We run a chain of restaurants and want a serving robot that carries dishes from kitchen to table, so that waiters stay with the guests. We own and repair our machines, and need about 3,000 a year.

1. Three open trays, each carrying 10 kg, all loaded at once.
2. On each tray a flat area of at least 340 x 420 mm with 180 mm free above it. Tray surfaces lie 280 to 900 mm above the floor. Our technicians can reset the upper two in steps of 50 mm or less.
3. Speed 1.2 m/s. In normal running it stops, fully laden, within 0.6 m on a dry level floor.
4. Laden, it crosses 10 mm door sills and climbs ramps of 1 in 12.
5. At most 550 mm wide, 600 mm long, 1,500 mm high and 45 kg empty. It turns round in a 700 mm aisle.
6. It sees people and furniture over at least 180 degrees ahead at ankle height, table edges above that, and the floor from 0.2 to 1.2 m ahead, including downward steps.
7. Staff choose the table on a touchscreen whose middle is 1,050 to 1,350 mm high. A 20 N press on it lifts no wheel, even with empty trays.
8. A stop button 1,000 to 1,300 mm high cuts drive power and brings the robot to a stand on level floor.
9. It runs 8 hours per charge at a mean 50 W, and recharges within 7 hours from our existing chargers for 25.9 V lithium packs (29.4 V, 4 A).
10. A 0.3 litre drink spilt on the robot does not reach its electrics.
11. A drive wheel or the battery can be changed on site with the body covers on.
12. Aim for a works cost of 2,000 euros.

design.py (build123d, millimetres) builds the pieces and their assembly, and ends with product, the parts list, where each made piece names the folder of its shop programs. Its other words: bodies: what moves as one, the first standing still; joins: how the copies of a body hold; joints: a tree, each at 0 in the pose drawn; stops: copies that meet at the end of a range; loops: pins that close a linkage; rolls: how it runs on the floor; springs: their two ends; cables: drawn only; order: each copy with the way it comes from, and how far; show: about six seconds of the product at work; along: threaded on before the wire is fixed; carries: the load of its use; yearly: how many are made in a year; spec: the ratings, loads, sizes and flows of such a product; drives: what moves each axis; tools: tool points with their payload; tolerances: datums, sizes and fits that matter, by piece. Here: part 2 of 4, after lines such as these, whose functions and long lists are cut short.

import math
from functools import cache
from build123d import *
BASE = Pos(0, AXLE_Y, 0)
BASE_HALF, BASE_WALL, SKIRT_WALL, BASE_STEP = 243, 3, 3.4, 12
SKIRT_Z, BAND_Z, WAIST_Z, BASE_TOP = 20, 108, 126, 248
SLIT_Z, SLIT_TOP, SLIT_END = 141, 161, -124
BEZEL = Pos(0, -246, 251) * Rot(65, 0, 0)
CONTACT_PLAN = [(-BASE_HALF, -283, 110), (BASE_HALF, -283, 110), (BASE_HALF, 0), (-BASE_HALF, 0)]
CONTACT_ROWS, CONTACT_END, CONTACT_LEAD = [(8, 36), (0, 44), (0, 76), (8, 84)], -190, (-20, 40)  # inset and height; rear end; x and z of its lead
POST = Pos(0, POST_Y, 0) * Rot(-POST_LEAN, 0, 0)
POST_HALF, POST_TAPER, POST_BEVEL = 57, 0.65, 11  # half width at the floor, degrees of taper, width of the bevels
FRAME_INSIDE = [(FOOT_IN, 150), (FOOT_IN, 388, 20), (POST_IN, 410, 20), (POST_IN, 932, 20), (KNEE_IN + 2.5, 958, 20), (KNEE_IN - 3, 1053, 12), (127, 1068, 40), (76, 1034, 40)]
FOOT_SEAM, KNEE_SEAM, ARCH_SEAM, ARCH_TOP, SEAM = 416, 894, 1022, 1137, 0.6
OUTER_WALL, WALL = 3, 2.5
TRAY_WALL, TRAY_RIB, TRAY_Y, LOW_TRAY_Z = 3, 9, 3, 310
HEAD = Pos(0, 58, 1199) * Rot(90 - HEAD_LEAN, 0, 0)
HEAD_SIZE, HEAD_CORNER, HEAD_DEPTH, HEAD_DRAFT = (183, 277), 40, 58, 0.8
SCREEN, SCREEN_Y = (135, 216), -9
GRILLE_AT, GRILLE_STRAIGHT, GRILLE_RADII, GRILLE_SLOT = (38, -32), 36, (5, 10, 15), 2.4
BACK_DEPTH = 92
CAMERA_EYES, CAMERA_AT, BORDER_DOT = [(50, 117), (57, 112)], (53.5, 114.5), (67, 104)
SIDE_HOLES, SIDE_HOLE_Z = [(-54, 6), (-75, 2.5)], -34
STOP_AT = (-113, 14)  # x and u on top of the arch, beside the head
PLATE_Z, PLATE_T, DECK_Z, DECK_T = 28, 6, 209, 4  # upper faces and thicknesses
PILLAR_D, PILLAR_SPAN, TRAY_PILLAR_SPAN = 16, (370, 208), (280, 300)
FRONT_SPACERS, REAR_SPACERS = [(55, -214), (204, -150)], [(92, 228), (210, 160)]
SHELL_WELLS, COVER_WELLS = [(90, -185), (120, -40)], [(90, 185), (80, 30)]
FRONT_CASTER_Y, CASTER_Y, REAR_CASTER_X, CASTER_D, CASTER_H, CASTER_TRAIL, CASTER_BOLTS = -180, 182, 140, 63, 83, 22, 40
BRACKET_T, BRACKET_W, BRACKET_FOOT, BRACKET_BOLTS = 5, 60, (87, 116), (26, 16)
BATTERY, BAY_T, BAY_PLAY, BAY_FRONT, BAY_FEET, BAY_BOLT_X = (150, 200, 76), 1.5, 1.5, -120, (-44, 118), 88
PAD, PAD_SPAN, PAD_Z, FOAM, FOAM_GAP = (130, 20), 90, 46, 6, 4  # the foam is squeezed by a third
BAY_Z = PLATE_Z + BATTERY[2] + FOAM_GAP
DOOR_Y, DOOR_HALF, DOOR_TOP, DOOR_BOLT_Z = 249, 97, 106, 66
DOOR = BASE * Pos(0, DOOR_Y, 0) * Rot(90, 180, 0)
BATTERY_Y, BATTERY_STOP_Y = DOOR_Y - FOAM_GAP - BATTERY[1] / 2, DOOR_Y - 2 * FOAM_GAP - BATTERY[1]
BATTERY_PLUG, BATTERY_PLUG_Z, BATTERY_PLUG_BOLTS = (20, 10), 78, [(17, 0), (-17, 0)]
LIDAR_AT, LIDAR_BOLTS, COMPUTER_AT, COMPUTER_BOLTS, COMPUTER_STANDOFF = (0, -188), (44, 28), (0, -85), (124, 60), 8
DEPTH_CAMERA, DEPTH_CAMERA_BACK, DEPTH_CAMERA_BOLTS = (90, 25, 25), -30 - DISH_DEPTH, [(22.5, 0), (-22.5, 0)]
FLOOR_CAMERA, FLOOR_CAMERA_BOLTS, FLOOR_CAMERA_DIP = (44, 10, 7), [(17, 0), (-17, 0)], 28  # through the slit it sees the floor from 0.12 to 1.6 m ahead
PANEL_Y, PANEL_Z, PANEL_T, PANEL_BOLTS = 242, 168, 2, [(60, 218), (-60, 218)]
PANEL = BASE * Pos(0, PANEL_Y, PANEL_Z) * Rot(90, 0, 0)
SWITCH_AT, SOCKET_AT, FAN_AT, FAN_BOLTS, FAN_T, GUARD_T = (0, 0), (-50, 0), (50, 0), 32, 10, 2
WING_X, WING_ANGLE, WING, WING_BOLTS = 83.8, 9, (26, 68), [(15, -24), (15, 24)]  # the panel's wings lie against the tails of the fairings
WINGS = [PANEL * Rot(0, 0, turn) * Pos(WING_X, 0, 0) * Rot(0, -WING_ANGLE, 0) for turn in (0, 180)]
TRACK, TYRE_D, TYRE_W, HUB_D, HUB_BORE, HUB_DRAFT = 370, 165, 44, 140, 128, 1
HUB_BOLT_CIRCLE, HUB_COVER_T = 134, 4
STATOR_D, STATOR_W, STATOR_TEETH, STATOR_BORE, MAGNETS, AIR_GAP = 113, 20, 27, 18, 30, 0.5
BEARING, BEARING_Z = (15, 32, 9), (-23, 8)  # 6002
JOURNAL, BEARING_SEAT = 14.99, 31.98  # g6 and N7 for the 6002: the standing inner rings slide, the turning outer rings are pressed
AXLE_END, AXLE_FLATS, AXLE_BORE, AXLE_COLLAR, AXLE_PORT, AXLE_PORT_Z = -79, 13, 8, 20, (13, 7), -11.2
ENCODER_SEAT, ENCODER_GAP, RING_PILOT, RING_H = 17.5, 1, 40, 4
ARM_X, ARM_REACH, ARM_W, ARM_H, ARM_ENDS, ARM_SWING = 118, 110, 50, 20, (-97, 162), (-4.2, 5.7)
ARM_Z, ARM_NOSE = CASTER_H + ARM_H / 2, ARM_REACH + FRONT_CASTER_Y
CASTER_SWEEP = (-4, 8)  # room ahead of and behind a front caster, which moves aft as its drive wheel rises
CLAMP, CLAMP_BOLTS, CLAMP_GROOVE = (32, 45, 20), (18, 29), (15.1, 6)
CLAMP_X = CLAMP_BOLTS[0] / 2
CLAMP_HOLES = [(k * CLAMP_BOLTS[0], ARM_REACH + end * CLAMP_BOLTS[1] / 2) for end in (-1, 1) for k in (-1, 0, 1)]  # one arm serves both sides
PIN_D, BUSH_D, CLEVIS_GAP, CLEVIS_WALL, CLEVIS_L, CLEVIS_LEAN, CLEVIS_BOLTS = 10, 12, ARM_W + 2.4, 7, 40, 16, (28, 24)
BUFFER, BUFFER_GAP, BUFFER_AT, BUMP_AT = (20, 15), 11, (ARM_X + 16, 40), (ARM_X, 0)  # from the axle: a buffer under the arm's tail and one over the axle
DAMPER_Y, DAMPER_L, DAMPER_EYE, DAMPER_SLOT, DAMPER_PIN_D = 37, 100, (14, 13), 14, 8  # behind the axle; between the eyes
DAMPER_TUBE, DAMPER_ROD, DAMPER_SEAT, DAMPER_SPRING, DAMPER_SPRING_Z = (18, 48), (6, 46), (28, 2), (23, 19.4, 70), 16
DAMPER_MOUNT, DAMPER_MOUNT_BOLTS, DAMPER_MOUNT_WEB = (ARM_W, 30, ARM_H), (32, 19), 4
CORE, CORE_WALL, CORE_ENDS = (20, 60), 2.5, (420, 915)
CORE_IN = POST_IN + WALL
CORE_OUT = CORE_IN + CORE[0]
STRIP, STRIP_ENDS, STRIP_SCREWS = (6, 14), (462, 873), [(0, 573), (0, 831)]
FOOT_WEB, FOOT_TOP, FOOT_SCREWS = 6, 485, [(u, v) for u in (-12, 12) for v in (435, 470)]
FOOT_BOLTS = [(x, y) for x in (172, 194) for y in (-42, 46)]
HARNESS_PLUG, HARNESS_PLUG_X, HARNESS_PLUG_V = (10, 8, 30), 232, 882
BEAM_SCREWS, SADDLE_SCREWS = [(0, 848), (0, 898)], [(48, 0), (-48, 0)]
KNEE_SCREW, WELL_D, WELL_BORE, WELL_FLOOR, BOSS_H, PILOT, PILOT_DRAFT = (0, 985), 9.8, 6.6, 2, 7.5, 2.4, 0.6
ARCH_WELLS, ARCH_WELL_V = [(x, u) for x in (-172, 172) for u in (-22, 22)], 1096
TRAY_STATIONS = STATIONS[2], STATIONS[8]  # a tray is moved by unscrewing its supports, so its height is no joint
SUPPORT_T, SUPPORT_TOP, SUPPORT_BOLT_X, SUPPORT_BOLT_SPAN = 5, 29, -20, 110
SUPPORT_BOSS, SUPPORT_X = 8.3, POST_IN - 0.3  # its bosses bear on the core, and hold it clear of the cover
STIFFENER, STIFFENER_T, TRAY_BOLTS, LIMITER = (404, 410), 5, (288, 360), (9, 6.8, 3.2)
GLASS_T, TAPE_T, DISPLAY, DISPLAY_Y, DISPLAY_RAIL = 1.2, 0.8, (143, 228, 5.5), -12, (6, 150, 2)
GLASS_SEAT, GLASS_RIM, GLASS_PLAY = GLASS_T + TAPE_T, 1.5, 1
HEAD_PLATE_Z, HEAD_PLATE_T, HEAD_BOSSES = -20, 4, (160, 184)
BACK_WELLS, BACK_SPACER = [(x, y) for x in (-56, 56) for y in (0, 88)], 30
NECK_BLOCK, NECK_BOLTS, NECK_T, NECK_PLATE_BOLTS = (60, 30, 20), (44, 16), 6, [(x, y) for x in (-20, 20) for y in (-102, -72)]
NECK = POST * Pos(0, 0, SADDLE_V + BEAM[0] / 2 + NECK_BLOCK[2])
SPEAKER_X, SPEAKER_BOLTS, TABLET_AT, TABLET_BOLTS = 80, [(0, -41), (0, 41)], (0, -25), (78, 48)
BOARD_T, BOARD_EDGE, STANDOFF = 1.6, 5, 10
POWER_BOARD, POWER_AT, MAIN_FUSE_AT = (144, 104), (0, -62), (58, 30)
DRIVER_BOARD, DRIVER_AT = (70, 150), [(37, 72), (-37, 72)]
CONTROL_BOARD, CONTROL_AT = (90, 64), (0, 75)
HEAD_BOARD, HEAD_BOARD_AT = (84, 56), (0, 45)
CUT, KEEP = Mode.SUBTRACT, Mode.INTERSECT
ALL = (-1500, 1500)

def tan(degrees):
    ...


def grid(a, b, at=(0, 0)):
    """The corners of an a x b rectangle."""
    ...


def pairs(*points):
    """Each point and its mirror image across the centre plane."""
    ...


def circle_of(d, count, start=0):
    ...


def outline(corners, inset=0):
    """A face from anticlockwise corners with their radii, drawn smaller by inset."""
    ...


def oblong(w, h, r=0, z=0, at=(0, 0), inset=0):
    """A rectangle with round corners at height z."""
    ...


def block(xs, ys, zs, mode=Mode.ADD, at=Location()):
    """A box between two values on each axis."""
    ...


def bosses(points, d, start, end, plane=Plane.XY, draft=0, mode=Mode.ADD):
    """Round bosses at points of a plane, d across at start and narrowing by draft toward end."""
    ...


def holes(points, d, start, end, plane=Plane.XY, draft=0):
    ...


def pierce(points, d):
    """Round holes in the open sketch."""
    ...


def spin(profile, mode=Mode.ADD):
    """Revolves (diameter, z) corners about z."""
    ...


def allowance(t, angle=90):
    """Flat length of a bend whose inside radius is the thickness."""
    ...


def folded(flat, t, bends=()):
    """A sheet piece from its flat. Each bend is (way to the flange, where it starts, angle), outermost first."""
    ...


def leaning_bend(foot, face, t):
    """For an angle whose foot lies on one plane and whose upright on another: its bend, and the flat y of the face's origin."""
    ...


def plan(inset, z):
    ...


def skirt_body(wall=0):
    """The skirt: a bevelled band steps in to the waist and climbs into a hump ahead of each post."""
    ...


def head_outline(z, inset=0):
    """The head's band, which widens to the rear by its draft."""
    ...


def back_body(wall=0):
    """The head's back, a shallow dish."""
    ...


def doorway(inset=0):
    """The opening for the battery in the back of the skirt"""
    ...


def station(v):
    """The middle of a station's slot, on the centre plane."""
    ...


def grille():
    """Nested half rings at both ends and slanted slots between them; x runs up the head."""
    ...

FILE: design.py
def make_head_housing():
    ledge = -GLASS_SEAT - WALL
    with BuildPart() as part:
        loft([head_outline(0), head_outline(-HEAD_DEPTH)], ruled=True)
        chamfer(part.faces().sort_by(Axis.Z)[-1].edges(), 0.6)
        loft([head_outline(ledge, WALL), head_outline(-HEAD_DEPTH, WALL)], ruled=True, mode=CUT)
        extrude(head_outline(0, GLASS_RIM), -GLASS_SEAT, mode=CUT)
        extrude(oblong(DISPLAY[0] + 2, DISPLAY[1] + 2, 3, at=(0, DISPLAY_Y)), ledge, mode=CUT)
        holes([CAMERA_AT], 17, 0, ledge)
        (width, length, t), edge, seat = DISPLAY_RAIL, DISPLAY[0] / 2 + 1, -GLASS_SEAT - DISPLAY[2]
        rail = [(edge - width, seat - t), (edge + t - 0.2, seat - t), (edge + t, ledge), (edge, ledge), (edge - 0.1, seat), (edge - width, seat)]
        for turn in (0, 180):  # two rails back the display
            extrude(Pos(0, DISPLAY_Y) * Rot(90, turn, 0) * outline(rail), length / 2, both=True)
        bosses(grid(*HEAD_BOSSES), 6.6, ledge, HEAD_PLATE_Z + HEAD_PLATE_T, draft=1)
        holes(grid(*HEAD_BOSSES), PILOT, HEAD_PLATE_Z + HEAD_PLATE_T, ledge, draft=PILOT_DRAFT)
        extrude(Plane.YZ.offset(-100) * Pos(*GRILLE_AT) * grille(), 200, dir=(1, 0, 0), mode=CUT)
        for y, d in SIDE_HOLES:
            holes([(y, SIDE_HOLE_Z)], d, 85, 100, Plane.YZ)
    return part.part


def flat_screen_tape():
    """Black foam tape, which beds the cover glass on the housing and seals it all round."""
    with BuildSketch() as flat:
        add(head_outline(0, GLASS_RIM + 0.4))
        add(oblong(*SCREEN, 3, at=(0, SCREEN_Y), inset=-0.3), mode=CUT)
        pierce(CAMERA_EYES, 5.6)
        pierce([BORDER_DOT], 3)
    return flat.face()


def make_screen_tape():
    return folded(flat_screen_tape(), TAPE_T)


BACK_SEAT = HEAD_PLATE_Z + HEAD_PLATE_T - BACK_SPACER


def make_head_back():
    with BuildPart() as part:
        add(back_body())
        add(back_body(WALL), mode=CUT)
        block(ALL, ALL, (0, ARCH_TOP + SEAM), CUT, HEAD.inverse() * POST)
        bosses(BACK_WELLS, 14.4, 1 - BACK_DEPTH, BACK_SEAT, draft=1)
        holes(BACK_WELLS, 10.2, -BACK_DEPTH, BACK_SEAT - WALL, draft=1)
        holes(BACK_WELLS, 4.5, -BACK_DEPTH, BACK_SEAT)
        with BuildSketch(Plane((0, 44, -BACK_DEPTH))):  # vents
            with GridLocations(0, 9, 1, 7):
                SlotOverall(64, 3)
        extrude(amount=WALL, mode=CUT)
    return part.part


def board_holes(size, at=(0, 0)):
    """A screw at each corner, and two more half way across a wide board."""
    w, h = (s - 2 * BOARD_EDGE for s in size)
    return grid(w, h, at) + (grid(0, h, at)[::2] if w > 120 else [])


HEAD_STANDOFFS = board_holes(HEAD_BOARD, HEAD_BOARD_AT) + grid(*TABLET_BOLTS, TABLET_AT)
SPEAKER_SCREWS = pairs(*[(SPEAKER_X, GRILLE_AT[0] + y) for _, y in SPEAKER_BOLTS])


def flat_head_plate():
    with BuildSketch() as flat:
        RectangleRounded(174, 244, 30)
        add([oblong(80, 26, 6, at=(0, 96)), oblong(50, 30, 6, at=HEAD_BOARD_AT), *(oblong(20, 44, 6, at=p) for p in pairs((62, -34)))], mode=CUT)
        pierce(grid(*HEAD_BOSSES), 3.6)
        pierce(HEAD_STANDOFFS, STANDOFF_D[3])
        pierce(BACK_WELLS, STANDOFF_D[4])
        pierce(NECK_PLATE_BOLTS, 4.5)
        pierce(SPEAKER_SCREWS, CLINCH[3][0])
    return flat.face()


def make_head_plate():
    return folded(flat_head_plate(), HEAD_PLATE_T)


NECK_BENDS, NECK_MIDDLE = leaning_bend(NECK, HEAD * Pos(0, 0, HEAD_PLATE_Z), NECK_T)


def flat_neck_bracket():
    tip, heel = NECK_MIDDLE - NECK_PLATE_BOLTS[1][1] - 9, NECK_BLOCK[1] / 2
    with BuildSketch() as flat:
        add(oblong(NECK_BLOCK[0], heel - tip, 4, at=(0, (heel + tip) / 2)))
        pierce(grid(*NECK_BOLTS) + [(x, NECK_MIDDLE - y) for x, y in NECK_PLATE_BOLTS], 4)
    return flat.face()


def make_neck_bracket():
    return folded(flat_neck_bracket(), NECK_T, NECK_BENDS)


def make_neck_block():
    with BuildPart() as part:
        extrude(oblong(*NECK_BLOCK[:2]), NECK_BLOCK[2])
        holes(grid(*NECK_BOLTS), 4.5, 0, NECK_BLOCK[2])
    return part.part


# ======== Chassis
CLINCH = {3: (4.2, 6.3, 1.5), 4: (5.4, 7.9, 2), 5: (6.4, 8.7, 2), 6: (8.7, 11, 4)}  # self-clinching nuts: shank, body, height
STANDOFF_D, STUD_D = {3: 4.2, 4: 7.1}, 6
BRACKET_HOLES = grid(*BRACKET_BOLTS, (0, sum(BRACKET_FOOT) / 2))
BRACKET_SCREWS = pairs(*[(REAR_CASTER_X + x, y) for x, y in BRACKET_HOLES])
CASTERS_AT = pairs((ARM_X, FRONT_CASTER_Y), (REAR_CASTER_X, CASTER_Y))
CLEVIS_HOLES = grid(*CLEVIS_BOLTS, (0, (ARM_Z - PLATE_Z - CLEVIS_WALL) * tan(CLEVIS_LEAN)))
CLEVIS_SCREWS = pairs(*[(ARM_X + x, y - ARM_REACH) for x, y in CLEVIS_HOLES])
DAMPER_SCREWS = pairs(*grid(*DAMPER_MOUNT_BOLTS, (ARM_X, DAMPER_Y)))
BAY_SCREWS, BATTERY_STOP_SCREWS = pairs((BAY_BOLT_X, BAY_FEET[0] + 10), (BAY_BOLT_X, BAY_FEET[1] - 10)), pairs((50, BATTERY_STOP_Y - 14))
DOOR_BOLTS = pairs((BAY_BOLT_X, DOOR_BOLT_Z))
BAY_STANDOFFS = board_holes(POWER_BOARD, POWER_AT) + [p for at in DRIVER_AT for p in board_holes(DRIVER_BOARD, at)]
DECK_NUTS = pairs(*SHELL_WELLS, *COVER_WELLS) + PANEL_BOLTS
DECK_PORT, DECK_PORTS, GROMMET_RIM = (30, 90, 12), pairs((98, 100)), 6  # no board lies under a port
WHEEL_WELL = [(102, 25, 5), (154, 25, 5), (154, 72, 5), (161, 85, 5), (211, 85, 5)]  # its aft half; wheel, axle and clamp drop out through it


def flat_bottom_plate():
    swing = CASTER_D + 2 * CASTER_TRAIL + 8
    well = outline([(x, -y, r) for x, y, r in WHEEL_WELL] + WHEEL_WELL[::-1])
    with BuildSketch() as flat:
        add(plan(7, 0))
        add([well, Rot(0, 0, 180) * well], mode=CUT)
        with Locations(pairs((ARM_X, FRONT_CASTER_Y + sum(CASTER_SWEEP) / 2))):
            SlotCenterToCenter(CASTER_SWEEP[1] - CASTER_SWEEP[0], swing, rotation=90, mode=CUT)
        pierce(CASTERS_AT[2:], swing)
        add([oblong(76, 80, at=(x, y + math.copysign(40, y))) for x, y in CASTERS_AT], mode=CUT)
        pierce(grid(*PILLAR_SPAN) + pairs(BUFFER_AT), 6.6)
        pierce(BRACKET_SCREWS, 5.5)
        pierce(CLEVIS_SCREWS, CLINCH[5][0])
        pierce(pairs(*FRONT_SPACERS, *REAR_SPACERS), 4)
        pierce(BAY_SCREWS + BATTERY_STOP_SCREWS, 5)
    return flat.face()


def make_bottom_plate():
    return folded(flat_bottom_plate(), PLATE_T)


BRACKET_KNEE = BRACKET_FOOT[1] + allowance(BRACKET_T) + CASTER_H - PLATE_Z - 3 * BRACKET_T
BRACKET_BENDS = [((0, 1), BRACKET_KNEE, -90), ((0, 1), BRACKET_FOOT[1], 90)]


def flat_caster_bracket():
    toe, heel = BRACKET_FOOT
    caster = BRACKET_KNEE + allowance(BRACKET_T) + CASTER_Y - heel - 3 * BRACKET_T
    tip = caster + BRACKET_W / 2
    with BuildSketch() as flat:
        add(oblong(BRACKET_W, tip - toe, 5, at=(0, (tip + toe) / 2)))
        pierce(BRACKET_HOLES + grid(CASTER_BOLTS, CASTER_BOLTS, (0, caster)), 5)
    return flat.face()


def make_caster_bracket():
    return folded(flat_caster_bracket(), BRACKET_T, BRACKET_BENDS)


BAY_SIDE, BAY_END, BAY_FLANGE = BATTERY[0] / 2 + BAY_PLAY - BAY_T, DOOR_Y - 2 * BAY_T, 16
BAY_HEEL = BAY_SIDE + allowance(BAY_T) + BAY_Z - PLATE_Z - 3 * BAY_T
BAY_BENDS = [((0, 1), BAY_END, 90)] + [((side, 0), start, angle) for start, angle in ((BAY_HEEL, 90), (BAY_SIDE, -90)) for side in (1, -1)]


def flat_battery_bay():
    """A tunnel over the battery, with the boards on its roof, a foot on each wall and two ears for the door."""
    screw = allowance(BAY_T) + BAY_BOLT_X - BAY_SIDE - 3 * BAY_T
    ear, end, flange = BAY_HEEL + PLATE_Z + 2 * BAY_T - DOOR_BOLT_Z, BAY_END - 2, allowance(BAY_T) + BAY_FLANGE
    with BuildSketch() as flat:
        add(oblong(2 * BAY_HEEL - 4, end - BAY_FRONT, 3, at=(0, (end + BAY_FRONT) / 2)))
        add(oblong(2 * (BAY_HEEL + flange), BAY_FEET[1] - BAY_FEET[0], 3, at=(0, sum(BAY_FEET) / 2)))
        add([oblong(30, 2 * flange, 3, at=p) for p in pairs((ear, BAY_END))])
        pierce([(math.copysign(BAY_HEEL + screw, x), y) for x, y in BAY_SCREWS], 6.5)
        pierce(pairs((ear, BAY_END + screw)), CLINCH[4][0])
        pierce(BAY_STANDOFFS, STANDOFF_D[3])
    return flat.face()


def make_battery_bay():
    return folded(flat_battery_bay(), BAY_T, BAY_BENDS)


BATTERY_STOP_BENDS = [((0, 1), BATTERY_STOP_Y - 2 * PANEL_T, 90)]


def flat_battery_stop():
    """The angle ahead of the battery, which carries the plug that the battery slides onto."""
    toe, plug_y = BATTERY_STOP_Y - 34, BATTERY_STOP_BENDS[0][1] + allowance(PANEL_T) + BATTERY_PLUG_Z - PLATE_Z - 2 * PANEL_T
    with BuildSketch() as flat:
        add(oblong(PAD[0] + 6, plug_y + 12 - toe, 3, at=(0, (plug_y + 12 + toe) / 2)))
        add(oblong(*BATTERY_PLUG, 2, at=(0, plug_y), inset=-2), mode=CUT)
        pierce([(x, plug_y) for x, _ in BATTERY_PLUG_BOLTS], 3.4)
        pierce(BATTERY_STOP_SCREWS, 6)
    return flat.face()


def make_battery_stop():
    return folded(flat_battery_stop(), PANEL_T, BATTERY_STOP_BENDS)


def flat_battery_door():
    with BuildSketch() as flat:
        add(doorway(1))
        add(oblong(2 * DOOR_HALF + 6, 200, 3, at=(0, PLATE_Z + 101)), mode=KEEP)
        pierce(DOOR_BOLTS, 5)
    return flat.face()


def make_battery_door():
    return folded(flat_battery_door(), PANEL_T)


def flat_battery_pad():
    return oblong(*PAD, 3)


def make_battery_pad():
    return folded(flat_battery_pad(), FOAM)


DECK_HALF = 214
DECK_BENDS = [((side, 0), DECK_HALF, -90) for side in (1, -1)]


def flat_deck():
    with BuildSketch() as flat:
        add(plan(BASE_HALF - DECK_HALF + 3, 0))
        RectangleRounded(2 * DECK_HALF + 60, 220, 5)
        add([oblong(*DECK_PORT, at=p) for p in DECK_PORTS], mode=CUT)
        pierce(grid(*PILLAR_SPAN) + pairs(BUMP_AT), 6.6)
        pierce(DAMPER_SCREWS, 5.5)
        pierce(grid(*COMPUTER_BOLTS, COMPUTER_AT), STANDOFF_D[4])
        pierce(grid(*TRAY_PILLAR_SPAN), STUD_D)
        pierce(pairs(*FOOT_BOLTS), CLINCH[6][0])
        pierce(DECK_NUTS, CLINCH[4][0])
        pierce(grid(*LIDAR_BOLTS, LIDAR_AT), 3.4)
        pierce(board_holes(CONTROL_BOARD, CONTROL_AT), STANDOFF_D[3])
    return flat.face()


def make_deck():
    return folded(flat_deck(), DECK_T, DECK_BENDS)


PANEL_BENDS = [((0, 1), DECK_Z - PANEL_T - PANEL_Z, 90)] + [((side, 0), WING_X - 2 * PANEL_T * tan(WING_ANGLE / 2), WING_ANGLE) for side in (1, -1)]


def flat_rear_panel():
    screws = PANEL_BENDS[0][1] + allowance(PANEL_T) + PANEL_Y - 2 * PANEL_T - PANEL_BOLTS[0][1]
    low, wing = WAIST_Z + 1 - PANEL_Z, 2 * PANEL_BENDS[1][1] + allowance(PANEL_T, WING_ANGLE) - WING_X
    with BuildSketch() as flat:
        add(oblong(2 * WING_X - 6, screws + 8 - low, 2, at=(0, (screws + 8 + low) / 2)))
        RectangleRounded(2 * (wing + WING[0]), WING[1], 3)
        pierce(pairs(*[(wing + x, y) for x, y in WING_BOLTS]), CLINCH[4][0])
        pierce([(x, screws) for x, _ in PANEL_BOLTS], 4.5)
        pierce([SOCKET_AT], 8.2)
        add(oblong(19.2, 12.9, at=SWITCH_AT), mode=CUT)
        pierce(grid(FAN_BOLTS, FAN_BOLTS, FAN_AT), 3.4)
        with Locations(FAN_AT), GridLocations(0, 6, 1, 4):
            SlotOverall(32, 3.5, mode=CUT)
    return flat.face()


def make_rear_panel():
    return folded(flat_rear_panel(), PANEL_T, PANEL_BENDS)


CAMERA_BENDS, CAMERA_MIDDLE = leaning_bend(Pos(0, 0, DECK_Z), BEZEL * Pos(0, 0, DEPTH_CAMERA_BACK), PANEL_T)


def flat_camera_bracket():
    tip, heel = CAMERA_MIDDLE - 7, LIDAR_AT[1] + LIDAR_BOLTS[1] / 2 + 7
    with BuildSketch() as flat:
        add(oblong(58, heel - tip, 3, at=(0, (heel + tip) / 2)))
        pierce(grid(*LIDAR_BOLTS, LIDAR_AT) + [(x, CAMERA_MIDDLE) for x, _ in DEPTH_CAMERA_BOLTS], 3.4)
    return flat.face()


def make_camera_bracket():
    return folded(flat_camera_bracket(), PANEL_T, CAMERA_BENDS)


HANGER_Y, HANGER_LEG, HANGER_TAB = 226, 26, 11
HANGER_BENDS = [((0, -1), HANGER_Y + allowance(BAY_T) + HANGER_LEG, -FLOOR_CAMERA_DIP), ((0, -1), HANGER_Y, -90)]


def flat_floor_camera_bracket():
    """Lies between lidar and deck, and hangs the floor camera just above the lidar's beam."""
    middle, heel = -HANGER_BENDS[0][1] - allowance(BAY_T, FLOOR_CAMERA_DIP) - HANGER_TAB, LIDAR_AT[1] + LIDAR_BOLTS[1] / 2 + 7
    with BuildSketch() as flat:
        add(oblong(58, heel - middle + 5, 3, at=(0, (heel + middle - 5) / 2)))
        pierce(grid(*LIDAR_BOLTS, LIDAR_AT) + [(x, middle) for x, _ in FLOOR_CAMERA_BOLTS], 3.4)
    return flat.face()


def make_floor_camera_bracket():
    return folded(flat_floor_camera_bracket(), BAY_T, HANGER_BENDS)


PILLAR_THREAD, PILLAR_DRILL, BUFFER_THREAD, BUFFER_DRILL = 15, 19, 12, 15
CHASSIS_PILLAR_L, TRAY_PILLAR_L = DECK_Z - DECK_T - PLATE_Z, LOW_TRAY_Z - TRAY_WALL - TRAY_RIB - DECK_Z
BUFFER_POST_L, TOMMY_Z = CASTER_H - BUFFER_GAP - BUFFER[1] - PLATE_Z, TRAY_PILLAR_L - 30
BUMP_POST_L = DECK_Z - DECK_T - CASTER_H - ARM_H - BUFFER_GAP - BUFFER[1]


def pillar(d, length, thread=PILLAR_THREAD, drill=PILLAR_DRILL):
    """A round bar, tapped M6 at both ends."""
    with BuildPart() as part:
        bosses([(0, 0)], d, 0, length)
        chamfer(part.edges().filter_by(GeomType.CIRCLE), 0.5)
        for end, way in ((0, 1), (length, -1)):
            holes([(0, 0)], 6, end, end + way * thread)
            holes([(0, 0)], 5, end, end + way * drill)
    return part.part


def make_chassis_pillar():
    return pillar(PILLAR_D, CHASSIS_PILLAR_L)


def make_tray_pillar():
    with BuildPart() as part:
        add(pillar(PILLAR_D, TRAY_PILLAR_L))
        holes([(0, TOMMY_Z)], 5, -PILLAR_D, PILLAR_D, Plane.YZ)  # for a tommy bar
    return part.part


def board(size):
    with BuildPart() as part:
        extrude(oblong(*size), BOARD_T)
        holes(board_holes(size), 3.2, 0, BOARD_T)
    return part.part


def make_power_board():
    with BuildPart() as part:
        add(board(POWER_BOARD))
        holes([MAIN_FUSE_AT], 2.4, 0, BOARD_T)  # for the peg of the fuse holder
    return part.part


def make_motor_driver_board():
    return board(DRIVER_BOARD)


def make_controller_board():
    return board(CONTROL_BOARD)


def make_head_board():
    return board(HEAD_BOARD)


# ======== Suspension
CLEVIS_HALF, CLEVIS_FOOT, CLEVIS_TOP = CLEVIS_GAP / 2 + CLEVIS_WALL, PLATE_Z - ARM_Z, 12
CLEVIS_SECTION = [(-CLEVIS_HALF, CLEVIS_FOOT, 1), (CLEVIS_HALF, CLEVIS_FOOT, 1), (CLEVIS_HALF, CLEVIS_TOP, 1), (CLEVIS_GAP / 2, CLEVIS_TOP, 1),
                  (CLEVIS_GAP / 2, CLEVIS_FOOT + CLEVIS_WALL, 2), (-CLEVIS_GAP / 2, CLEVIS_FOOT + CLEVIS_WALL, 2), (-CLEVIS_GAP / 2, CLEVIS_TOP, 1), (-CLEVIS_HALF, CLEVIS_TOP, 1)]
PIN_PLAY, PIN_HEAD, PIN_TIP, CLIP_PLAY = 0.04, 2, 3.5, 0.05
PIN_GRIP, DAMPER_PIN_GRIP = 2 * CLEVIS_HALF + 0.3, ARM_W + 0.4
PIN_CLIP, DAMPER_CLIP = (8, 16, 1), (6, 12, 0.7)  # DIN 6799: groove, outside, thickness
DAMPER_REACH = ARM_REACH + DAMPER_Y
FORK_ROOT = DAMPER_REACH - DAMPER_EYE[0] / 2 - 1


def make_clevis():
    with BuildPart() as part:
        extrude(Plane.XZ * outline(CLEVIS_SECTION), CLEVIS_L, both=True)
        for end in (1, -1):  # mitred, so that its foot stands behind the caster's swing
            split(bisect_by=Plane((0, end * CLEVIS_L / 2, 0), z_dir=(0, end, end * tan(CLEVIS_LEAN))), keep=Keep.BOTTOM)
        holes([(0, 0)], PIN_D, -CLEVIS_HALF, CLEVIS_HALF, Plane.YZ)
        holes(CLEVIS_HOLES, 5.5, CLEVIS_FOOT, 0)
    return part.part


def make_suspension_arm():
    width, depth = CLAMP_GROOVE
    with BuildPart() as part:
        block((-ARM_W / 2, ARM_W / 2), ARM_ENDS, (-ARM_H / 2, ARM_H / 2))
        block(ALL, (ARM_REACH - width / 2, ARM_REACH + width / 2), (-ARM_H, depth - ARM_H / 2), CUT)
        holes([(0, 0)], BUSH_D, -ARM_W, ARM_W, Plane.YZ)
        with BuildSketch():  # the fork for the damper
            SlotCenterPoint((0, ARM_ENDS[1]), (0, FORK_ROOT), DAMPER_SLOT)
        extrude(amount=ARM_H, both=True, mode=CUT)
        holes([(DAMPER_REACH, 0)], DAMPER_PIN_D, -ARM_W, ARM_W, Plane.YZ)
        holes(CLAMP_HOLES, 6, -ARM_H, ARM_H)
        holes(grid(CASTER_BOLTS, CASTER_BOLTS, (0, ARM_NOSE)), 5, -ARM_H, ARM_H)
    return part.part


def make_axle_clamp():
    width, depth = CLAMP_GROOVE
    with BuildPart() as part:
        extrude(oblong(*CLAMP[:2]), CLAMP[2])
        block(ALL, (-width / 2, width / 2), (0, depth), CUT)
        holes(grid(*CLAMP_BOLTS), 6.6, 0, CLAMP[2])
    return part.part


def pin(d, grip, clip):
    """A headed pin with a groove for its clip."""
    shank, head, shoulder, tip = d - PIN_PLAY, d + 2 * PIN_HEAD, grip + clip[2] + CLIP_PLAY, grip + PIN_TIP
    with BuildPart() as part:
        spin([(0, -PIN_HEAD), (head, -PIN_HEAD), (head, 0), (shank, 0), (shank, grip), (clip[0], grip), (clip[0], shoulder), (shank, shoulder), (shank, tip - 0.6), (shank - 1.2, tip), (0, tip)])
    return part.part


def make_pivot_pin():
    return pin(PIN_D, PIN_GRIP, PIN_CLIP)


def make_damper_pin():
    return pin(DAMPER_PIN_D, DAMPER_PIN_GRIP, DAMPER_CLIP)


DAMPER_MOUNT_TOP = DECK_Z - DECK_T - ARM_Z - DAMPER_L


def make_damper_mount():
    """The fork under the deck, about the damper's upper eye."""
    top = DAMPER_MOUNT_TOP
    with BuildPart() as part:
        extrude(oblong(*DAMPER_MOUNT[:2], z=top), -DAMPER_MOUNT[2])
        block((-DAMPER_SLOT / 2, DAMPER_SLOT / 2), ALL, (-ARM_H, top - DAMPER_MOUNT_WEB), CUT)
        holes([(0, 0)], DAMPER_PIN_D, -ARM_W, ARM_W, Plane.YZ)
        holes(grid(*DAMPER_MOUNT_BOLTS), 5, top, -ARM_H)
    return part.part


def make_buffer_post():
    return pillar(PILLAR_D, BUFFER_POST_L, BUFFER_THREAD, BUFFER_DRILL)


def make_bump_post():
    return pillar(PILLAR_D, BUMP_POST_L)


def ring(outer, inner, height):
    with BuildPart() as part:
        spin([(inner, 0), (outer, 0), (outer, height), (inner, height)])
    return part.part


# ======== Hub wheel
HUB_FACE = TYRE_W / 2
HUB_END_D = HUB_D - 2 * TYRE_W * tan(HUB_DRAFT)
HUB_BOLTS = circle_of(HUB_BOLT_CIRCLE, 6, 30)
MAGNET_W, WASHER_T = STATOR_W + 2, 0.5
HUB_SEAT, WASHER_Z, STATOR_SEAT = BEARING_Z[1] + BEARING[2], BEARING_Z[1] - WASHER_T, STATOR_BORE + 0.05
COVER_BOSS = BEARING_Z[0] + BEARING[2]
SPIGOT, SPIGOT_H = HUB_BORE - 0.05, 3
FLAT_END = ARM_X + ARM_W / 2 - TRACK / 2
ENCODER_SHOULDER, RING_Z = COVER_BOSS + ENCODER_GAP + BOARD_T, COVER_BOSS - RING_H
AXLE_PROFILE = [(JOURNAL - 1, AXLE_END), (JOURNAL, AXLE_END + 0.5), (JOURNAL, COVER_BOSS), (ENCODER_SEAT, COVER_BOSS), (ENCODER_SEAT, ENCODER_SHOULDER),
                (AXLE_COLLAR, ENCODER_SHOULDER), (AXLE_COLLAR, -4), (STATOR_SEAT, -4),
                (STATOR_SEAT, WASHER_Z - 0.5), (STATOR_BORE - 0.3, WASHER_Z), (JOURNAL, WASHER_Z), (JOURNAL, HUB_SEAT - 0.5), (JOURNAL - 1, HUB_SEAT)]


def wheel_ribs(floor, height):
    """Six ribs between the bearing boss and the rim."""
    for k in range(6):
        loft([Rot(0, 0, 60 * k) * oblong(43.5, 2.6, 0, floor + rise, (41.25, 0), abs(rise) * tan(5)) for rise in (0, height)], ruled=True)


def hub_casting():
    with BuildPart() as part:
        spin([(HUB_BORE - 1, -HUB_FACE - 0.5), (HUB_D + tan(HUB_DRAFT), -HUB_FACE - 0.5), (HUB_END_D, HUB_FACE, 3), (0, HUB_FACE), (0, 19), (25.6, 19, 0.8), (26, HUB_SEAT - 0.4),
              (BEARING[1] - 1.6, HUB_SEAT - 0.4, 0.8), (BEARING[1] - 0.8, BEARING_Z[1]), (41, BEARING_Z[1]), (42, 18, 1.5), (HUB_BORE - 2.7, 18, 1.5)])
        wheel_ribs(18.5, -3.5)
    return part.part

def make_wheel_hub():
    with BuildPart() as part:
        add(hub_casting())
        block(ALL, ALL, (-50, -HUB_FACE), CUT)
        for d, mouth, floor in ((HUB_BORE, -HUB_FACE, MAGNET_W / 2), (BEARING_SEAT, BEARING_Z[1], HUB_SEAT)):
            spin([(d - 10, mouth), (d + 1, mouth), (d, mouth + 0.5), (d, floor), (d - 10, floor)], CUT)
        holes(HUB_BOLTS, 3, -HUB_FACE, 7.5 - HUB_FACE)
        holes(HUB_BOLTS, 2.5, -HUB_FACE, 9.5 - HUB_FACE)
    return part.part


def hub_cover_casting():
    back, face, top = -HUB_FACE - HUB_COVER_T, 0.4 - HUB_FACE, SPIGOT_H - HUB_FACE
    with BuildPart() as part:
        spin([(25.6, back), (HUB_D, back), (HUB_D - 0.4, face), (HUB_BORE + 1, face, 0.8), (HUB_BORE + 0.6, top), (121.5, top), (120.7, BEARING_Z[0], 1), (44.4, BEARING_Z[0], 1),
              (44, RING_Z + 0.4), (RING_PILOT + 1.6, RING_Z + 0.4, 0.8), (RING_PILOT + 0.8, COVER_BOSS), (BEARING[1] - 0.8, COVER_BOSS), (BEARING[1] - 1.6, BEARING_Z[0] + 0.4, 0.8), (26.2, BEARING_Z[0] + 0.4)])
    return part.part


def make_hub_cover():
    top = SPIGOT_H - HUB_FACE
    with BuildPart() as part:
        add(hub_cover_casting())
        spin([(SPIGOT, -HUB_FACE), (150, -HUB_FACE), (150, top), (SPIGOT - 1, top), (SPIGOT, top - 0.5)], CUT)
        spin([(0, BEARING_Z[0]), (BEARING_SEAT, BEARING_Z[0]), (BEARING_SEAT, COVER_BOSS - 0.5), (BEARING_SEAT + 1, COVER_BOSS), (0, COVER_BOSS)], CUT)
        spin([(RING_PILOT, RING_Z), (60, RING_Z), (60, COVER_BOSS), (RING_PILOT - 1, COVER_BOSS), (RING_PILOT, COVER_BOSS - 0.5)], CUT)  # seat of the encoder ring
        holes(HUB_BOLTS, 3.4, -50, 0)
    return part.part


def make_axle():
    with BuildPart() as part:
        spin([(0, AXLE_END), *AXLE_PROFILE, (0, AXLE_PROFILE[-1][1])])
        holes([(0, 0)], AXLE_BORE, AXLE_END, AXLE_PORT_Z + 5)
        holes([(0, 0)], AXLE_BORE + 1.4, AXLE_END, AXLE_END + 1, draft=45)
        with BuildSketch(Plane.YZ), Locations((0, AXLE_PORT_Z)):  # the phases leave on one side, the sensor cable on the other
            SlotOverall(*AXLE_PORT, rotation=90)
        extrude(amount=AXLE_COLLAR, both=True, mode=CUT)
        for side in (1, -1):
            block((side * AXLE_FLATS / 2, side * 20), ALL, (AXLE_END, FLAT_END), CUT)
    return part.part


def make_tyre():
    grooves = [p for z in (-8, 8) for p in ((TYRE_D, z - 2), (TYRE_D - 2, z - 0.5), (TYRE_D - 2, z + 0.5), (TYRE_D, z + 2))]
    with BuildPart() as part:
        spin([(HUB_D + 0.1, -HUB_FACE), (TYRE_D - 3, -HUB_FACE, 6), *grooves, (TYRE_D - 3, HUB_FACE, 6), (HUB_END_D + 0.1, HUB_FACE)])
    return part.part


# ======== Bought units
def make_stator():
    with BuildPart() as part:
        spin([(STATOR_BORE, -4), (30, -4), (30, 0), (68, 0), (68, -STATOR_W / 2), (80, -STATOR_W / 2), (80, STATOR_W / 2), (68, STATOR_W / 2), (68, 3), (30, 3), (30, 6), (STATOR_BORE, 6)])
        with BuildSketch():
            Circle(STATOR_D / 2)
            Circle(STATOR_D / 2 - 3, mode=CUT)
            with PolarLocations(STATOR_D / 2, STATOR_TEETH, 180 / STATOR_TEETH):
                Rectangle(10, 2.4, mode=CUT)
            with PolarLocations(47, STATOR_TEETH):
                Rectangle(16, 4.5)
        extrude(amount=STATOR_W / 2, both=True)
        with PolarLocations(47, STATOR_TEETH):  # coils
            Box(11, 8.6, STATOR_W + 7)
    return part.part


def make_magnet_ring():
    with BuildPart() as part:
        with BuildSketch():
            Circle(HUB_BORE / 2 - 0.03)
            Circle(STATOR_D / 2 + AIR_GAP, mode=CUT)
            with PolarLocations(STATOR_D / 2 + AIR_GAP, MAGNETS):
                Rectangle(6, 1.2, mode=CUT)
        extrude(amount=MAGNET_W / 2, both=True)
    return part.part


def make_encoder():
    """The reader board; its key stands in the axle's cable port."""
    with BuildPart() as part:
        add(ring(62, ENCODER_SEAT + 0.06, BOARD_T))
        block((JOURNAL / 2 + 0.2, AXLE_COLLAR / 2), (0.1 - AXLE_PORT[1] / 2, AXLE_PORT[1] / 2 - 0.1), (0, BOARD_T))
    return part.part


def make_buffer():
    with BuildPart() as part:
        spin([(0, -10), (6, -10), (6, 0), (BUFFER[0], 0), (*BUFFER, 2), (0, BUFFER[1])])
    return part.part


def bearing_ring(d, split):
    middle = BEARING[2] / 2
    track = [(split, 0), (split, middle - 2), (split + 3, middle), (split, middle + 2), (split, BEARING[2])]
    with BuildPart() as part:
        spin([(d, 0), *track, (d, BEARING[2])][::1 if d < split else -1])
    return part.part


def make_bush():
    with BuildPart() as part:
        spin([(PIN_D, -11), (BUSH_D - 0.6, -11), (BUSH_D + 0.05, -10.5), (BUSH_D + 0.05, 0), (18, 0), (18, 1), (PIN_D, 1)])
    return part.part


def make_clip(groove, outside, thickness):
    with BuildPart() as part:
        add(ring(outside, groove, thickness))
        block((0, outside), (-0.41 * groove, 0.41 * groove), ALL, CUT)
    return part.part


def damper_end(eye, seat):
    """An eye of the damper with its neck and spring seat."""
    (d, width), back = DAMPER_EYE, seat + math.copysign(DAMPER_SEAT[1], eye - seat)
    bosses([(0, eye)], d, -width / 2, width / 2, Plane.YZ)
    bosses([(0, 0)], 10, eye, back)
    bosses([(0, 0)], DAMPER_SEAT[0], back, seat)
    holes([(0, eye)], DAMPER_PIN_D, -width, width, Plane.YZ)


def make_damper_body():
    mouth = DAMPER_SPRING_Z + DAMPER_TUBE[1]
    with BuildPart() as part:
        damper_end(0, DAMPER_SPRING_Z)
        bosses([(0, 0)], DAMPER_TUBE[0], DAMPER_SPRING_Z, mouth)
        holes([(0, 0)], DAMPER_ROD[0] + 0.1, mouth, DAMPER_SPRING_Z + 2)
    return part.part


def make_damper_rod():
    seat = DAMPER_SPRING_Z + DAMPER_SPRING[2]
    with BuildPart() as part:
        damper_end(DAMPER_L, seat)
        bosses([(0, 0)], DAMPER_TUBE[0], seat, seat - 3)
        bosses([(0, 0)], DAMPER_ROD[0], seat, seat - DAMPER_ROD[1])
    return part.part


def make_caster_plate():
    with BuildPart() as part:
        extrude(oblong(54, 54, 6, CASTER_H), -2.5)
        bosses([(0, 0)], 38, CASTER_H - 1, CASTER_H - 8)
        bosses([(0, 0)], 12, CASTER_H - 1, CASTER_H - 14)
        bosses([(0, 0)], 20, CASTER_H - 13.2, CASTER_H - 16)
        holes(grid(CASTER_BOLTS, CASTER_BOLTS), 5.5, 0, CASTER_H)
    return part.part


def make_caster_fork():
    crown, axle = CASTER_H - 8.1, (CASTER_TRAIL, CASTER_D / 2)
    with BuildPart() as part:
        bosses([(0, 0)], 42, crown, crown - 5)
        holes([(0, 0)], 12.1, crown, 0)
        for x in (-15, 12.5):
            extrude(Plane.YZ.offset(x) * outline([(-14, crown - 3), (axle[0] - 6, axle[1] - 9, 6), (axle[0] + 12, axle[1] - 7, 6), (14, crown - 3)]), 2.5, dir=(1, 0, 0))
        bosses([axle], 8, -14, 14, Plane.YZ)
    return part.part


def make_caster_wheel():
    with BuildPart() as part:
        spin([(8.1, -12.3), (18, -12.3), (20, -7), (44, -7), (46, -12), (CASTER_D, -12, 6), (CASTER_D, 12, 6), (46, 12), (44, 7), (20, 7), (18, 12.3), (8.1, 12.3)])
    return part.part


def make_battery():
    with BuildPart() as part:
        extrude(oblong(*BATTERY[:2], 8), BATTERY[2])
        extrude(Plane.XZ.offset(BATTERY[1] / 2) * oblong(*BATTERY_PLUG, 2, at=(0, BATTERY_PLUG_Z - PLATE_Z), inset=-0.2), -12, mode=CUT)  # socket
        block((-40, 40), (BATTERY[1] / 2 - 14, BATTERY[1] / 2), (40, 58), CUT)  # finger grip
        block((-40, 40), (BATTERY[1] / 2 - 14, BATTERY[1] / 2 - 3), (40, 68), CUT)
    return part.part


def make_battery_plug():
    """Its nose points along z, and floats in the flange."""
    with BuildPart() as part:
        extrude(oblong(42, 18, 3), -5)
        extrude(oblong(*BATTERY_PLUG, 2, -14), 30)
        chamfer(part.faces().sort_by(Axis.Z)[-1].edges(), 1.6)
        holes(BATTERY_PLUG_BOLTS, 3, 0, -5)
    return part.part


def make_harness_plug():
    with BuildPart() as part:
        extrude(oblong(*HARNESS_PLUG[:2], 1), HARNESS_PLUG[2])
    return part.part


def make_contact_strip():
    """Foam round the skirt's nose, flatter than the skirt so that it also leads the corners of the upper trays."""
    with BuildPart() as part:
        loft([Pos(0, 0, z) * outline(CONTACT_PLAN, inset) for inset, z in CONTACT_ROWS], ruled=True)
        block(ALL, (-300, CONTACT_END), ALL, KEEP)
        add(skirt_body(), mode=CUT)
    return part.part


def make_lidar():
    """Hung head down; z = 0 is its mounting face."""
    with BuildPart() as part:
        extrude(oblong(58, 58, 10), -38)
        spin([(0, -60), (48, -60, 3), (52, -38), (0, -38)])
        block((-6, 6), (25, 33), (-24, -16))  # socket
        holes(grid(*LIDAR_BOLTS), 3, 0, -6)
    return part.part


def make_depth_camera():
    w, h, d = DEPTH_CAMERA
    with BuildPart() as part:
        extrude(oblong(w, h, 11), d)
        holes([(-25, 0), (-8, 0), (25, 0)], 9, d, d - 1)
        holes(DEPTH_CAMERA_BOLTS, 3, 0, 5.5)
    return part.part


def make_floor_camera():
    w, h, d = FLOOR_CAMERA
    with BuildPart() as part:
        extrude(oblong(w, h, 2), d)
        holes([(-5, 0), (5, 0)], 6, d, d - 0.5)
        holes(FLOOR_CAMERA_BOLTS, 3, 0, 5.5)
    return part.part


def make_computer():
    with BuildPart() as part:
        extrude(oblong(136, 80, 4), 2)
        extrude(oblong(110, 90, 4), 20)
        with Locations((0, 0, 24)), GridLocations(8, 0, 13, 1):  # fins
            Box(2, 84, 8)
        holes(grid(*COMPUTER_BOLTS), 4.5, 0, 2)
    return part.part


def make_display_computer():
    with BuildPart() as part:
        extrude(oblong(86, 56, 3), BOARD_T)
        extrude(oblong(40, 32, 2), 7)
        with Locations((0, 0, 9)), GridLocations(5, 0, 8, 1):
            Box(1.5, 30, 4)
        for x in (-36, 36):  # sockets
            block((x - 4, x + 4), (-17, 17), (1, 7))
        holes(grid(*TABLET_BOLTS), 3.2, 0, BOARD_T)
    return part.part


def make_touchscreen():
    with BuildPart() as part:
        extrude(oblong(*DISPLAY[:2], 2, -GLASS_SEAT, (0, DISPLAY_Y)), -DISPLAY[2])
        extrude(oblong(*SCREEN, 3, -GLASS_T, (0, SCREEN_Y)), -TAPE_T)
    return part.part


def make_cover_glass():
    return folded(head_outline(0, GLASS_RIM + GLASS_PLAY), GLASS_T)


def make_side_key():
    with BuildPart() as part:
        extrude(oblong(12, 12, 1), -1.8)
        bosses([(0, 0)], SIDE_HOLES[0][1] - 0.6, 0, WALL)
    return part.part


def make_head_camera():
    with BuildPart() as part:
        extrude(oblong(26, 20, 3, -GLASS_SEAT - WALL, CAMERA_AT), -4)
        bosses(CAMERA_EYES, 5, -GLASS_SEAT - WALL, -GLASS_T - 0.4)
    return part.part


def make_speaker():
    with BuildPart() as part:
        extrude(oblong(14, 92, 3), -2)
        extrude(oblong(16, 72, 2), -30)
        extrude(Plane.YZ.offset(8) * oblong(62, 24, 11, at=(0, -15)), -1.5, mode=CUT)
        holes(SPEAKER_BOLTS, 3.4, 0, -2)
    return part.part


def make_antenna():
    with BuildPart() as part:
        extrude(oblong(40, 12, 1), -1)
    return part.part


def make_stop_button():
    with BuildPart() as part:
        spin([(0, -42), (20, -42), (20, -16), (22, -16), (22, 0), (29, 0), (29, 5), (18, 5), (18, 10), (38, 10), (38, 18, 5), (0, 20)])
    return part.part


def make_power_switch():
    with BuildPart() as part:
        extrude(oblong(21, 15), 2)
        extrude(oblong(19, 12.7), -11)
        extrude(oblong(7.8, 4.8), -17.1)
        extrude(Plane.XZ * outline([(-8.3, 2), (8.3, 2), (8.3, 5.1), (-8.3, 3)]), 5, both=True)
    return part.part


def make_charge_socket():
    with BuildPart() as part:
        spin([(0, -13), (6.5, -13), (6.5, -8), (8, -8), (8, 0), (10, 0), (10, 2), (5.6, 2), (5.6, -8), (2, -8), (2, 1), (0, 1)])
    return part.part


def make_fan():
    with BuildPart() as part:
        extrude(oblong(40, 40, 3), 10)
        spin([(18, 0), (37, 0), (37, 10), (18, 10)], CUT)
        with Locations((0, 0, 5)), PolarLocations(13.7, 7):
            Box(11, 8, 1, rotation=(40, 0, 0))
        holes(grid(FAN_BOLTS, FAN_BOLTS), 3, 0, 10)
    return part.part


def make_fan_guard():
    with BuildPart() as part:
        with BuildSketch():
            RectangleRounded(40, 40, 3)
            pierce(grid(FAN_BOLTS, FAN_BOLTS), 3.4)
            with GridLocations(0, 5, 1, 5):
                SlotOverall(35, 3.8, mode=CUT)
        extrude(amount=GUARD_T)
    return part.part


def make_grommet():
    with BuildPart() as part:
        extrude(oblong(*DECK_PORT), DECK_T)
        for z, height in ((-1.5, 1.5), (DECK_T, GROMMET_RIM)):
            extrude(oblong(*DECK_PORT, z, inset=-1.5), height)
        extrude(oblong(*DECK_PORT, inset=2.5), 20, both=True, mode=CUT)
    return part.part


def make_nut(d, flats, height):
    with BuildPart() as part:
        with BuildSketch():
            RegularPolygon(flats / 2, 6, major_radius=False)
            Circle(d / 2, mode=CUT)
        extrude(amount=height)
    return part.part


def make_spacer(length):
    """A hexagon spacer, M4 male and female."""
    with BuildPart() as part:
        with BuildSketch():
            RegularPolygon(4, 6, major_radius=False)
        extrude(amount=length)
        bosses([(0, 0)], 4, 0, -6)
        holes([(0, 0)], 4, length, length - 10)
    return part.part


SCREW_HEADS = {"ISO4762": {5: (8.5, 5, 4), 6: (10, 6, 5)}, "ISO10642": {3: (6.72, 0, 2), 4: (8.96, 0, 2.5)}, "TAPPING": {2.9: (5.5, 2.4, 2)},
               "ISO7380": {3: (5.7, 1.65, 2), 4: (7.6, 2.2, 2.5), 5: (9.5, 2.75, 3), 6: (10.5, 3.3, 4)}}  # diameter, height, key


@cache
def make_fastener(name):
    """A screw, clinch nut or standoff by its catalogue name."""
    kind, size = name.split()
    d, length = (*map(float, size.lstrip("M").split("x")), 0)[:2]
    if kind == "STANDOFF":
        return ring(STANDOFF_D[d], d, length)
    with BuildPart() as part:
        if kind == "STUD":
            bosses([(0, 0)], d, 0, length)
        elif kind == "CLINCH":
            shank, body, height = CLINCH[d]
            spin([(d, -0.9), (shank, -0.9), (shank, 0), (body, 0), (body, height), (d, height)])
        else:
            head, height, key = SCREW_HEADS[kind][d]
            crown = {"ISO4762": [(d, 0), (head, 0), (head, 0.9 * height), (0.9 * head, height)], "ISO10642": [(d, (d - head) / 2), (head, 0)],
                     "ISO7380": [(d, 0), (head, 0), (head, 0.15 * height), (0.9 * head, 0.4 * height), (0.46 * head, height)],
                     "TAPPING": [(d, 0), (head, 0), (head, 0.58 * height), (0.65 * head, height)]}[kind]
            tip = [(0.2 * d, -length), (d, 0.8 * d - length)] if kind == "TAPPING" else [(0.8 * d, -length), (d, 0.1 * d - length)]
            spin([(0, -length), *tip, *crown, (0, height)])
            with BuildSketch(Plane.XY.offset(height)):
                if kind == "TAPPING":
                    Rectangle(3, 0.7)
                    Rectangle(0.7, 3)
                else:
                    RegularPolygon(key / 2, 6, major_radius=False)
            extrude(amount=-0.55 * key, mode=CUT)
    return part.part


# ======== Where the copies stand; left comes before right
def put(piece, places):
    return [place * piece for place in places]


def at_height(frame, points, z, down=False):
    """Places at points of a frame's plane, their z up or down."""
    return [frame * Pos(x, y, z) * Rot(180 * down, 0, 0) for x, y in points]


def on_posts(points, x, outward=True):
    """Places at (u, v) on both posts, their z outward or inward; x is a number or depends on v."""
    return [POST * Pos(side * (x(v) if callable(x) else x), u, v) * Rot(0, 90 * side * (1 if outward else -1), 0) for side in SIDES for u, v in points]


SIDES, HANDS = (1, -1), ("left", "right")
WHEELS = [BASE * Pos(side * TRACK / 2, 0, TYRE_D / 2) * Rot(0, 90 * side, 0) for side in SIDES]
ARMS = [BASE * Pos(side * ARM_X, -ARM_REACH, ARM_Z) for side in SIDES]
PINS = [arm * Pos(side * CLEVIS_HALF, 0, 0) * Rot(0, -90 * side, 0) for arm, side in zip(ARMS, SIDES)]
DAMPERS = [arm * Pos(0, DAMPER_REACH, 0) for arm in ARMS]
DAMPER_PINS = [damper * Pos(side * ARM_W / 2, 0, z) * Rot(0, -90 * side, 0) for z in (0, DAMPER_L) for damper, side in zip(DAMPERS, SIDES)]
CLAMP_Z = TYRE_D / 2 - AXLE_FLATS / 2 + CLAMP_GROOVE[1]
CLAMPS = at_height(BASE, pairs((ARM_X + CLAMP_X, 0)), CLAMP_Z, True)
CASTERS = at_height(BASE, CASTERS_AT, 0)
CASTER_WHEELS = [caster * Pos(0, CASTER_TRAIL, CASTER_D / 2) * Rot(0, 90, 0) for caster in CASTERS]
BEARINGS = [wheel * Pos(0, 0, z) for z in BEARING_Z for wheel in WHEELS]
POSTS = [POST, POST * Rot(0, 0, 180)]
SUPPORTS = [[Pos(station(v)) * Pos(side * SUPPORT_X, 0, 0) for v in TRAY_STATIONS] for side in SIDES]
STIFFENERS = [Pos(0, TRAY_Y, station(v).Z + SUPPORT_TOP) for v in TRAY_STATIONS]
TRAYS = [place * Pos(0, 0, STIFFENER_T + TRAY_RIB + TRAY_WALL) for place in STIFFENERS]
PLATE_UNDER, DECK_UNDER, HEAD_PLATE_FRONT = PLATE_Z - PLATE_T, DECK_Z - DECK_T, HEAD_PLATE_Z + HEAD_PLATE_T
FRONT_SPACER_L, REAR_SPACER_L = SLIT_Z - BASE_WALL - PLATE_Z, WAIST_Z - BASE_WALL - PLATE_Z
POWER = BASE * Pos(*POWER_AT, BAY_Z + STANDOFF)
DRIVERS = [BASE * Pos(*at, BAY_Z + STANDOFF) * Rot(0, 0, turn) for at, turn in zip(DRIVER_AT, (0, 180))]
CONTROL = BASE * Pos(*CONTROL_AT, DECK_UNDER + STANDOFF)
COMPUTER = BASE * Pos(*COMPUTER_AT, DECK_UNDER + COMPUTER_STANDOFF)
AMPLIFIER, TABLET = (HEAD * Pos(*at, HEAD_PLATE_FRONT - STANDOFF) * Rot(0, 180, 0) for at in (HEAD_BOARD_AT, TABLET_AT))
STOP = POST * Pos(*STOP_AT, ARCH_TOP)
SWITCH, SOCKET = at_height(PANEL, [SWITCH_AT, SOCKET_AT], 0, True)
CAMERA = BASE * BEZEL * Pos(0, 0, DEPTH_CAMERA_BACK)
HANGER = BASE * Pos(0, 0, DECK_UNDER - BAY_T)
FLOOR_EYE = HANGER * Pos(0, -HANGER_Y, -BAY_T - HANGER_LEG) * Rot(90 + FLOOR_CAMERA_DIP, 0, 0) * Pos(0, -HANGER_TAB, 2 * BAY_T)
BATTERY_INLET = BASE * Pos(0, BATTERY_STOP_Y - PANEL_T, BATTERY_PLUG_Z) * Rot(-90, 0, 0)
PADS = [*(BASE * Pos(side * PAD_SPAN / 2, BATTERY_Y, BAY_Z - FOAM) * Rot(0, 0, 90) for side in SIDES), BASE * Pos(0, BATTERY_STOP_Y, PAD_Z) * Rot(-90, 0, 0), DOOR * Pos(0, PAD_Z, -FOAM)]
HARNESS_LANES = {"supply": (1, 1), "data": (-1, 1), "stop": (-1, -1)}  # left or right post, aft or front edge of its core
HARNESS_PLUGS = {name: POST * Pos(side * HARNESS_PLUG_X, edge * (CORE[1] + HARNESS_PLUG[1]) / 2, HARNESS_PLUG_V) for name, (side, edge) in HARNESS_LANES.items()}
SIDE_KEY = HEAD * Pos(HEAD_SIZE[0] / 2 - WALL - SIDE_HOLE_Z * tan(HEAD_DRAFT), SIDE_HOLES[0][0], SIDE_HOLE_Z) * Rot(0, 90 - HEAD_DRAFT, 0)

FASTENERS = {
    "Caster screw, thread lock": ("ISO7380 M5x12", [p for c in CASTERS for p in at_height(c, grid(CASTER_BOLTS, CASTER_BOLTS), CASTER_H - 2.5, True)]),
    "Caster bracket screw, thread lock": ("ISO7380 M5x12", at_height(BASE, BRACKET_SCREWS, PLATE_UNDER, True)),
    "Clevis nut": ("CLINCH M5", at_height(BASE, CLEVIS_SCREWS, PLATE_UNDER, True)),
    "Clevis screw, thread lock": ("ISO4762 M5x16", at_height(BASE, CLEVIS_SCREWS, PLATE_Z + CLEVIS_WALL)),
    "Clamp screw, thread lock": ("ISO4762 M6x30", [p for c in CLAMPS for p in at_height(c, grid(*CLAMP_BOLTS), CLAMP[2])]),
    "Hub screw, thread lock": ("ISO7380 M3x10", [p for w in WHEELS for p in at_height(w, HUB_BOLTS, -HUB_FACE - HUB_COVER_T, True)]),
    "Bay screw, thread lock": ("ISO7380 M5x8", at_height(BASE, BAY_SCREWS, PLATE_Z + BAY_T) + at_height(BASE, BATTERY_STOP_SCREWS, PLATE_Z + PANEL_T)),
    "Bay nut": ("CLINCH M4", at_height(DOOR, DOOR_BOLTS, -BAY_T, True)),
    "Door screw": ("ISO7380 M4x10", at_height(DOOR, DOOR_BOLTS, PANEL_T)),
    "Plug screw": ("ISO7380 M3x6", at_height(BATTERY_INLET, BATTERY_PLUG_BOLTS, PANEL_T)),
    "Bay standoff": ("STANDOFF M3x10", at_height(BASE, BAY_STANDOFFS, BAY_Z)),
    "Base board screw": ("ISO7380 M3x6", at_height(BASE, BAY_STANDOFFS, BAY_Z + STANDOFF + BOARD_T)),
    "Pillar screw, thread lock": ("ISO7380 M6x16", at_height(BASE, grid(*PILLAR_SPAN), PLATE_UNDER, True)),
    "Buffer screw, thread lock": ("ISO7380 M6x16", at_height(BASE, pairs(BUFFER_AT), PLATE_UNDER, True) + at_height(BASE, pairs(BUMP_AT), DECK_Z)),
    "Damper screw, thread lock": ("ISO7380 M5x12", at_height(BASE, DAMPER_SCREWS, DECK_Z)),
    "Skirt screw": ("ISO7380 M4x10", at_height(BASE, pairs(*FRONT_SPACERS), SLIT_Z + 1) + at_height(BASE, pairs(*REAR_SPACERS), WAIST_Z)),
    "Deck screw, thread lock": ("ISO7380 M6x16", at_height(BASE, grid(*PILLAR_SPAN), DECK_Z)),
    "Deck nut": ("CLINCH M4", at_height(BASE, DECK_NUTS, DECK_UNDER, True)),
    "Foot nut": ("CLINCH M6", at_height(BASE, pairs(*FOOT_BOLTS), DECK_UNDER, True)),
    "Deck standoff": ("STANDOFF M3x10", at_height(BASE, board_holes(CONTROL_BOARD, CONTROL_AT), DECK_UNDER)),
    "Controller screw": ("ISO7380 M3x6", at_height(CONTROL, board_holes(CONTROL_BOARD), BOARD_T)),
    "Computer standoff": (f"STANDOFF M4x{COMPUTER_STANDOFF}", at_height(BASE, grid(*COMPUTER_BOLTS, COMPUTER_AT), DECK_UNDER)),
    "Computer screw": ("ISO7380 M4x10", at_height(COMPUTER, grid(*COMPUTER_BOLTS), 2)),
    "Lidar screw": ("ISO7380 M3x12", at_height(BASE, grid(*LIDAR_BOLTS, LIDAR_AT), DECK_Z + PANEL_T)),
    "Camera screw": ("ISO7380 M3x6", at_height(CAMERA, DEPTH_CAMERA_BOLTS, -PANEL_T, True) + at_height(FLOOR_EYE, FLOOR_CAMERA_BOLTS, -BAY_T, True)),
    "Panel screw": ("ISO7380 M4x10", at_height(BASE, PANEL_BOLTS, DECK_Z + PANEL_T)),
    "Panel nut": ("CLINCH M4", [p for wing in WINGS for p in at_height(wing, WING_BOLTS, PANEL_T)]),
    "Fairing screw": ("ISO7380 M4x10", [p for wing in WINGS for p in at_height(wing, WING_BOLTS, -OUTER_WALL, True)]),
    "Fan screw": ("ISO7380 M3x6", at_height(PANEL, grid(FAN_BOLTS, FAN_BOLTS, FAN_AT), 0, True)),
    "Guard screw": ("ISO7380 M3x6", at_height(PANEL, grid(FAN_BOLTS, FAN_BOLTS, FAN_AT), PANEL_T + FAN_T + GUARD_T)),
    "Deck stud": ("STUD M6x16", at_height(BASE, grid(*TRAY_PILLAR_SPAN), DECK_UNDER)),
    "Foot screw, thread lock": ("ISO4762 M6x16", at_height(BASE, pairs(*FOOT_BOLTS), DECK_Z + FOOT_WEB)),
    "Core screw, thread lock": ("ISO7380 M5x8", on_posts(FOOT_SCREWS, CORE_OUT)),
    "Beam screw, thread lock": ("ISO7380 M5x10", on_posts(BEAM_SCREWS, CORE_OUT)),
    "Strip screw": ("ISO10642 M3x8", on_posts(STRIP_SCREWS, CORE_IN, False)),
    "Arch screw": ("TAPPING 2.9x9.5", at_height(POST, ARCH_WELLS, ARCH_WELL_V - WELL_FLOOR, True)),
    "Saddle screw": ("ISO7380 M4x10", at_height(POST, SADDLE_SCREWS, FRAME_INSIDE[-1][1] * math.cos(math.radians(POST_TAPER)), True)),
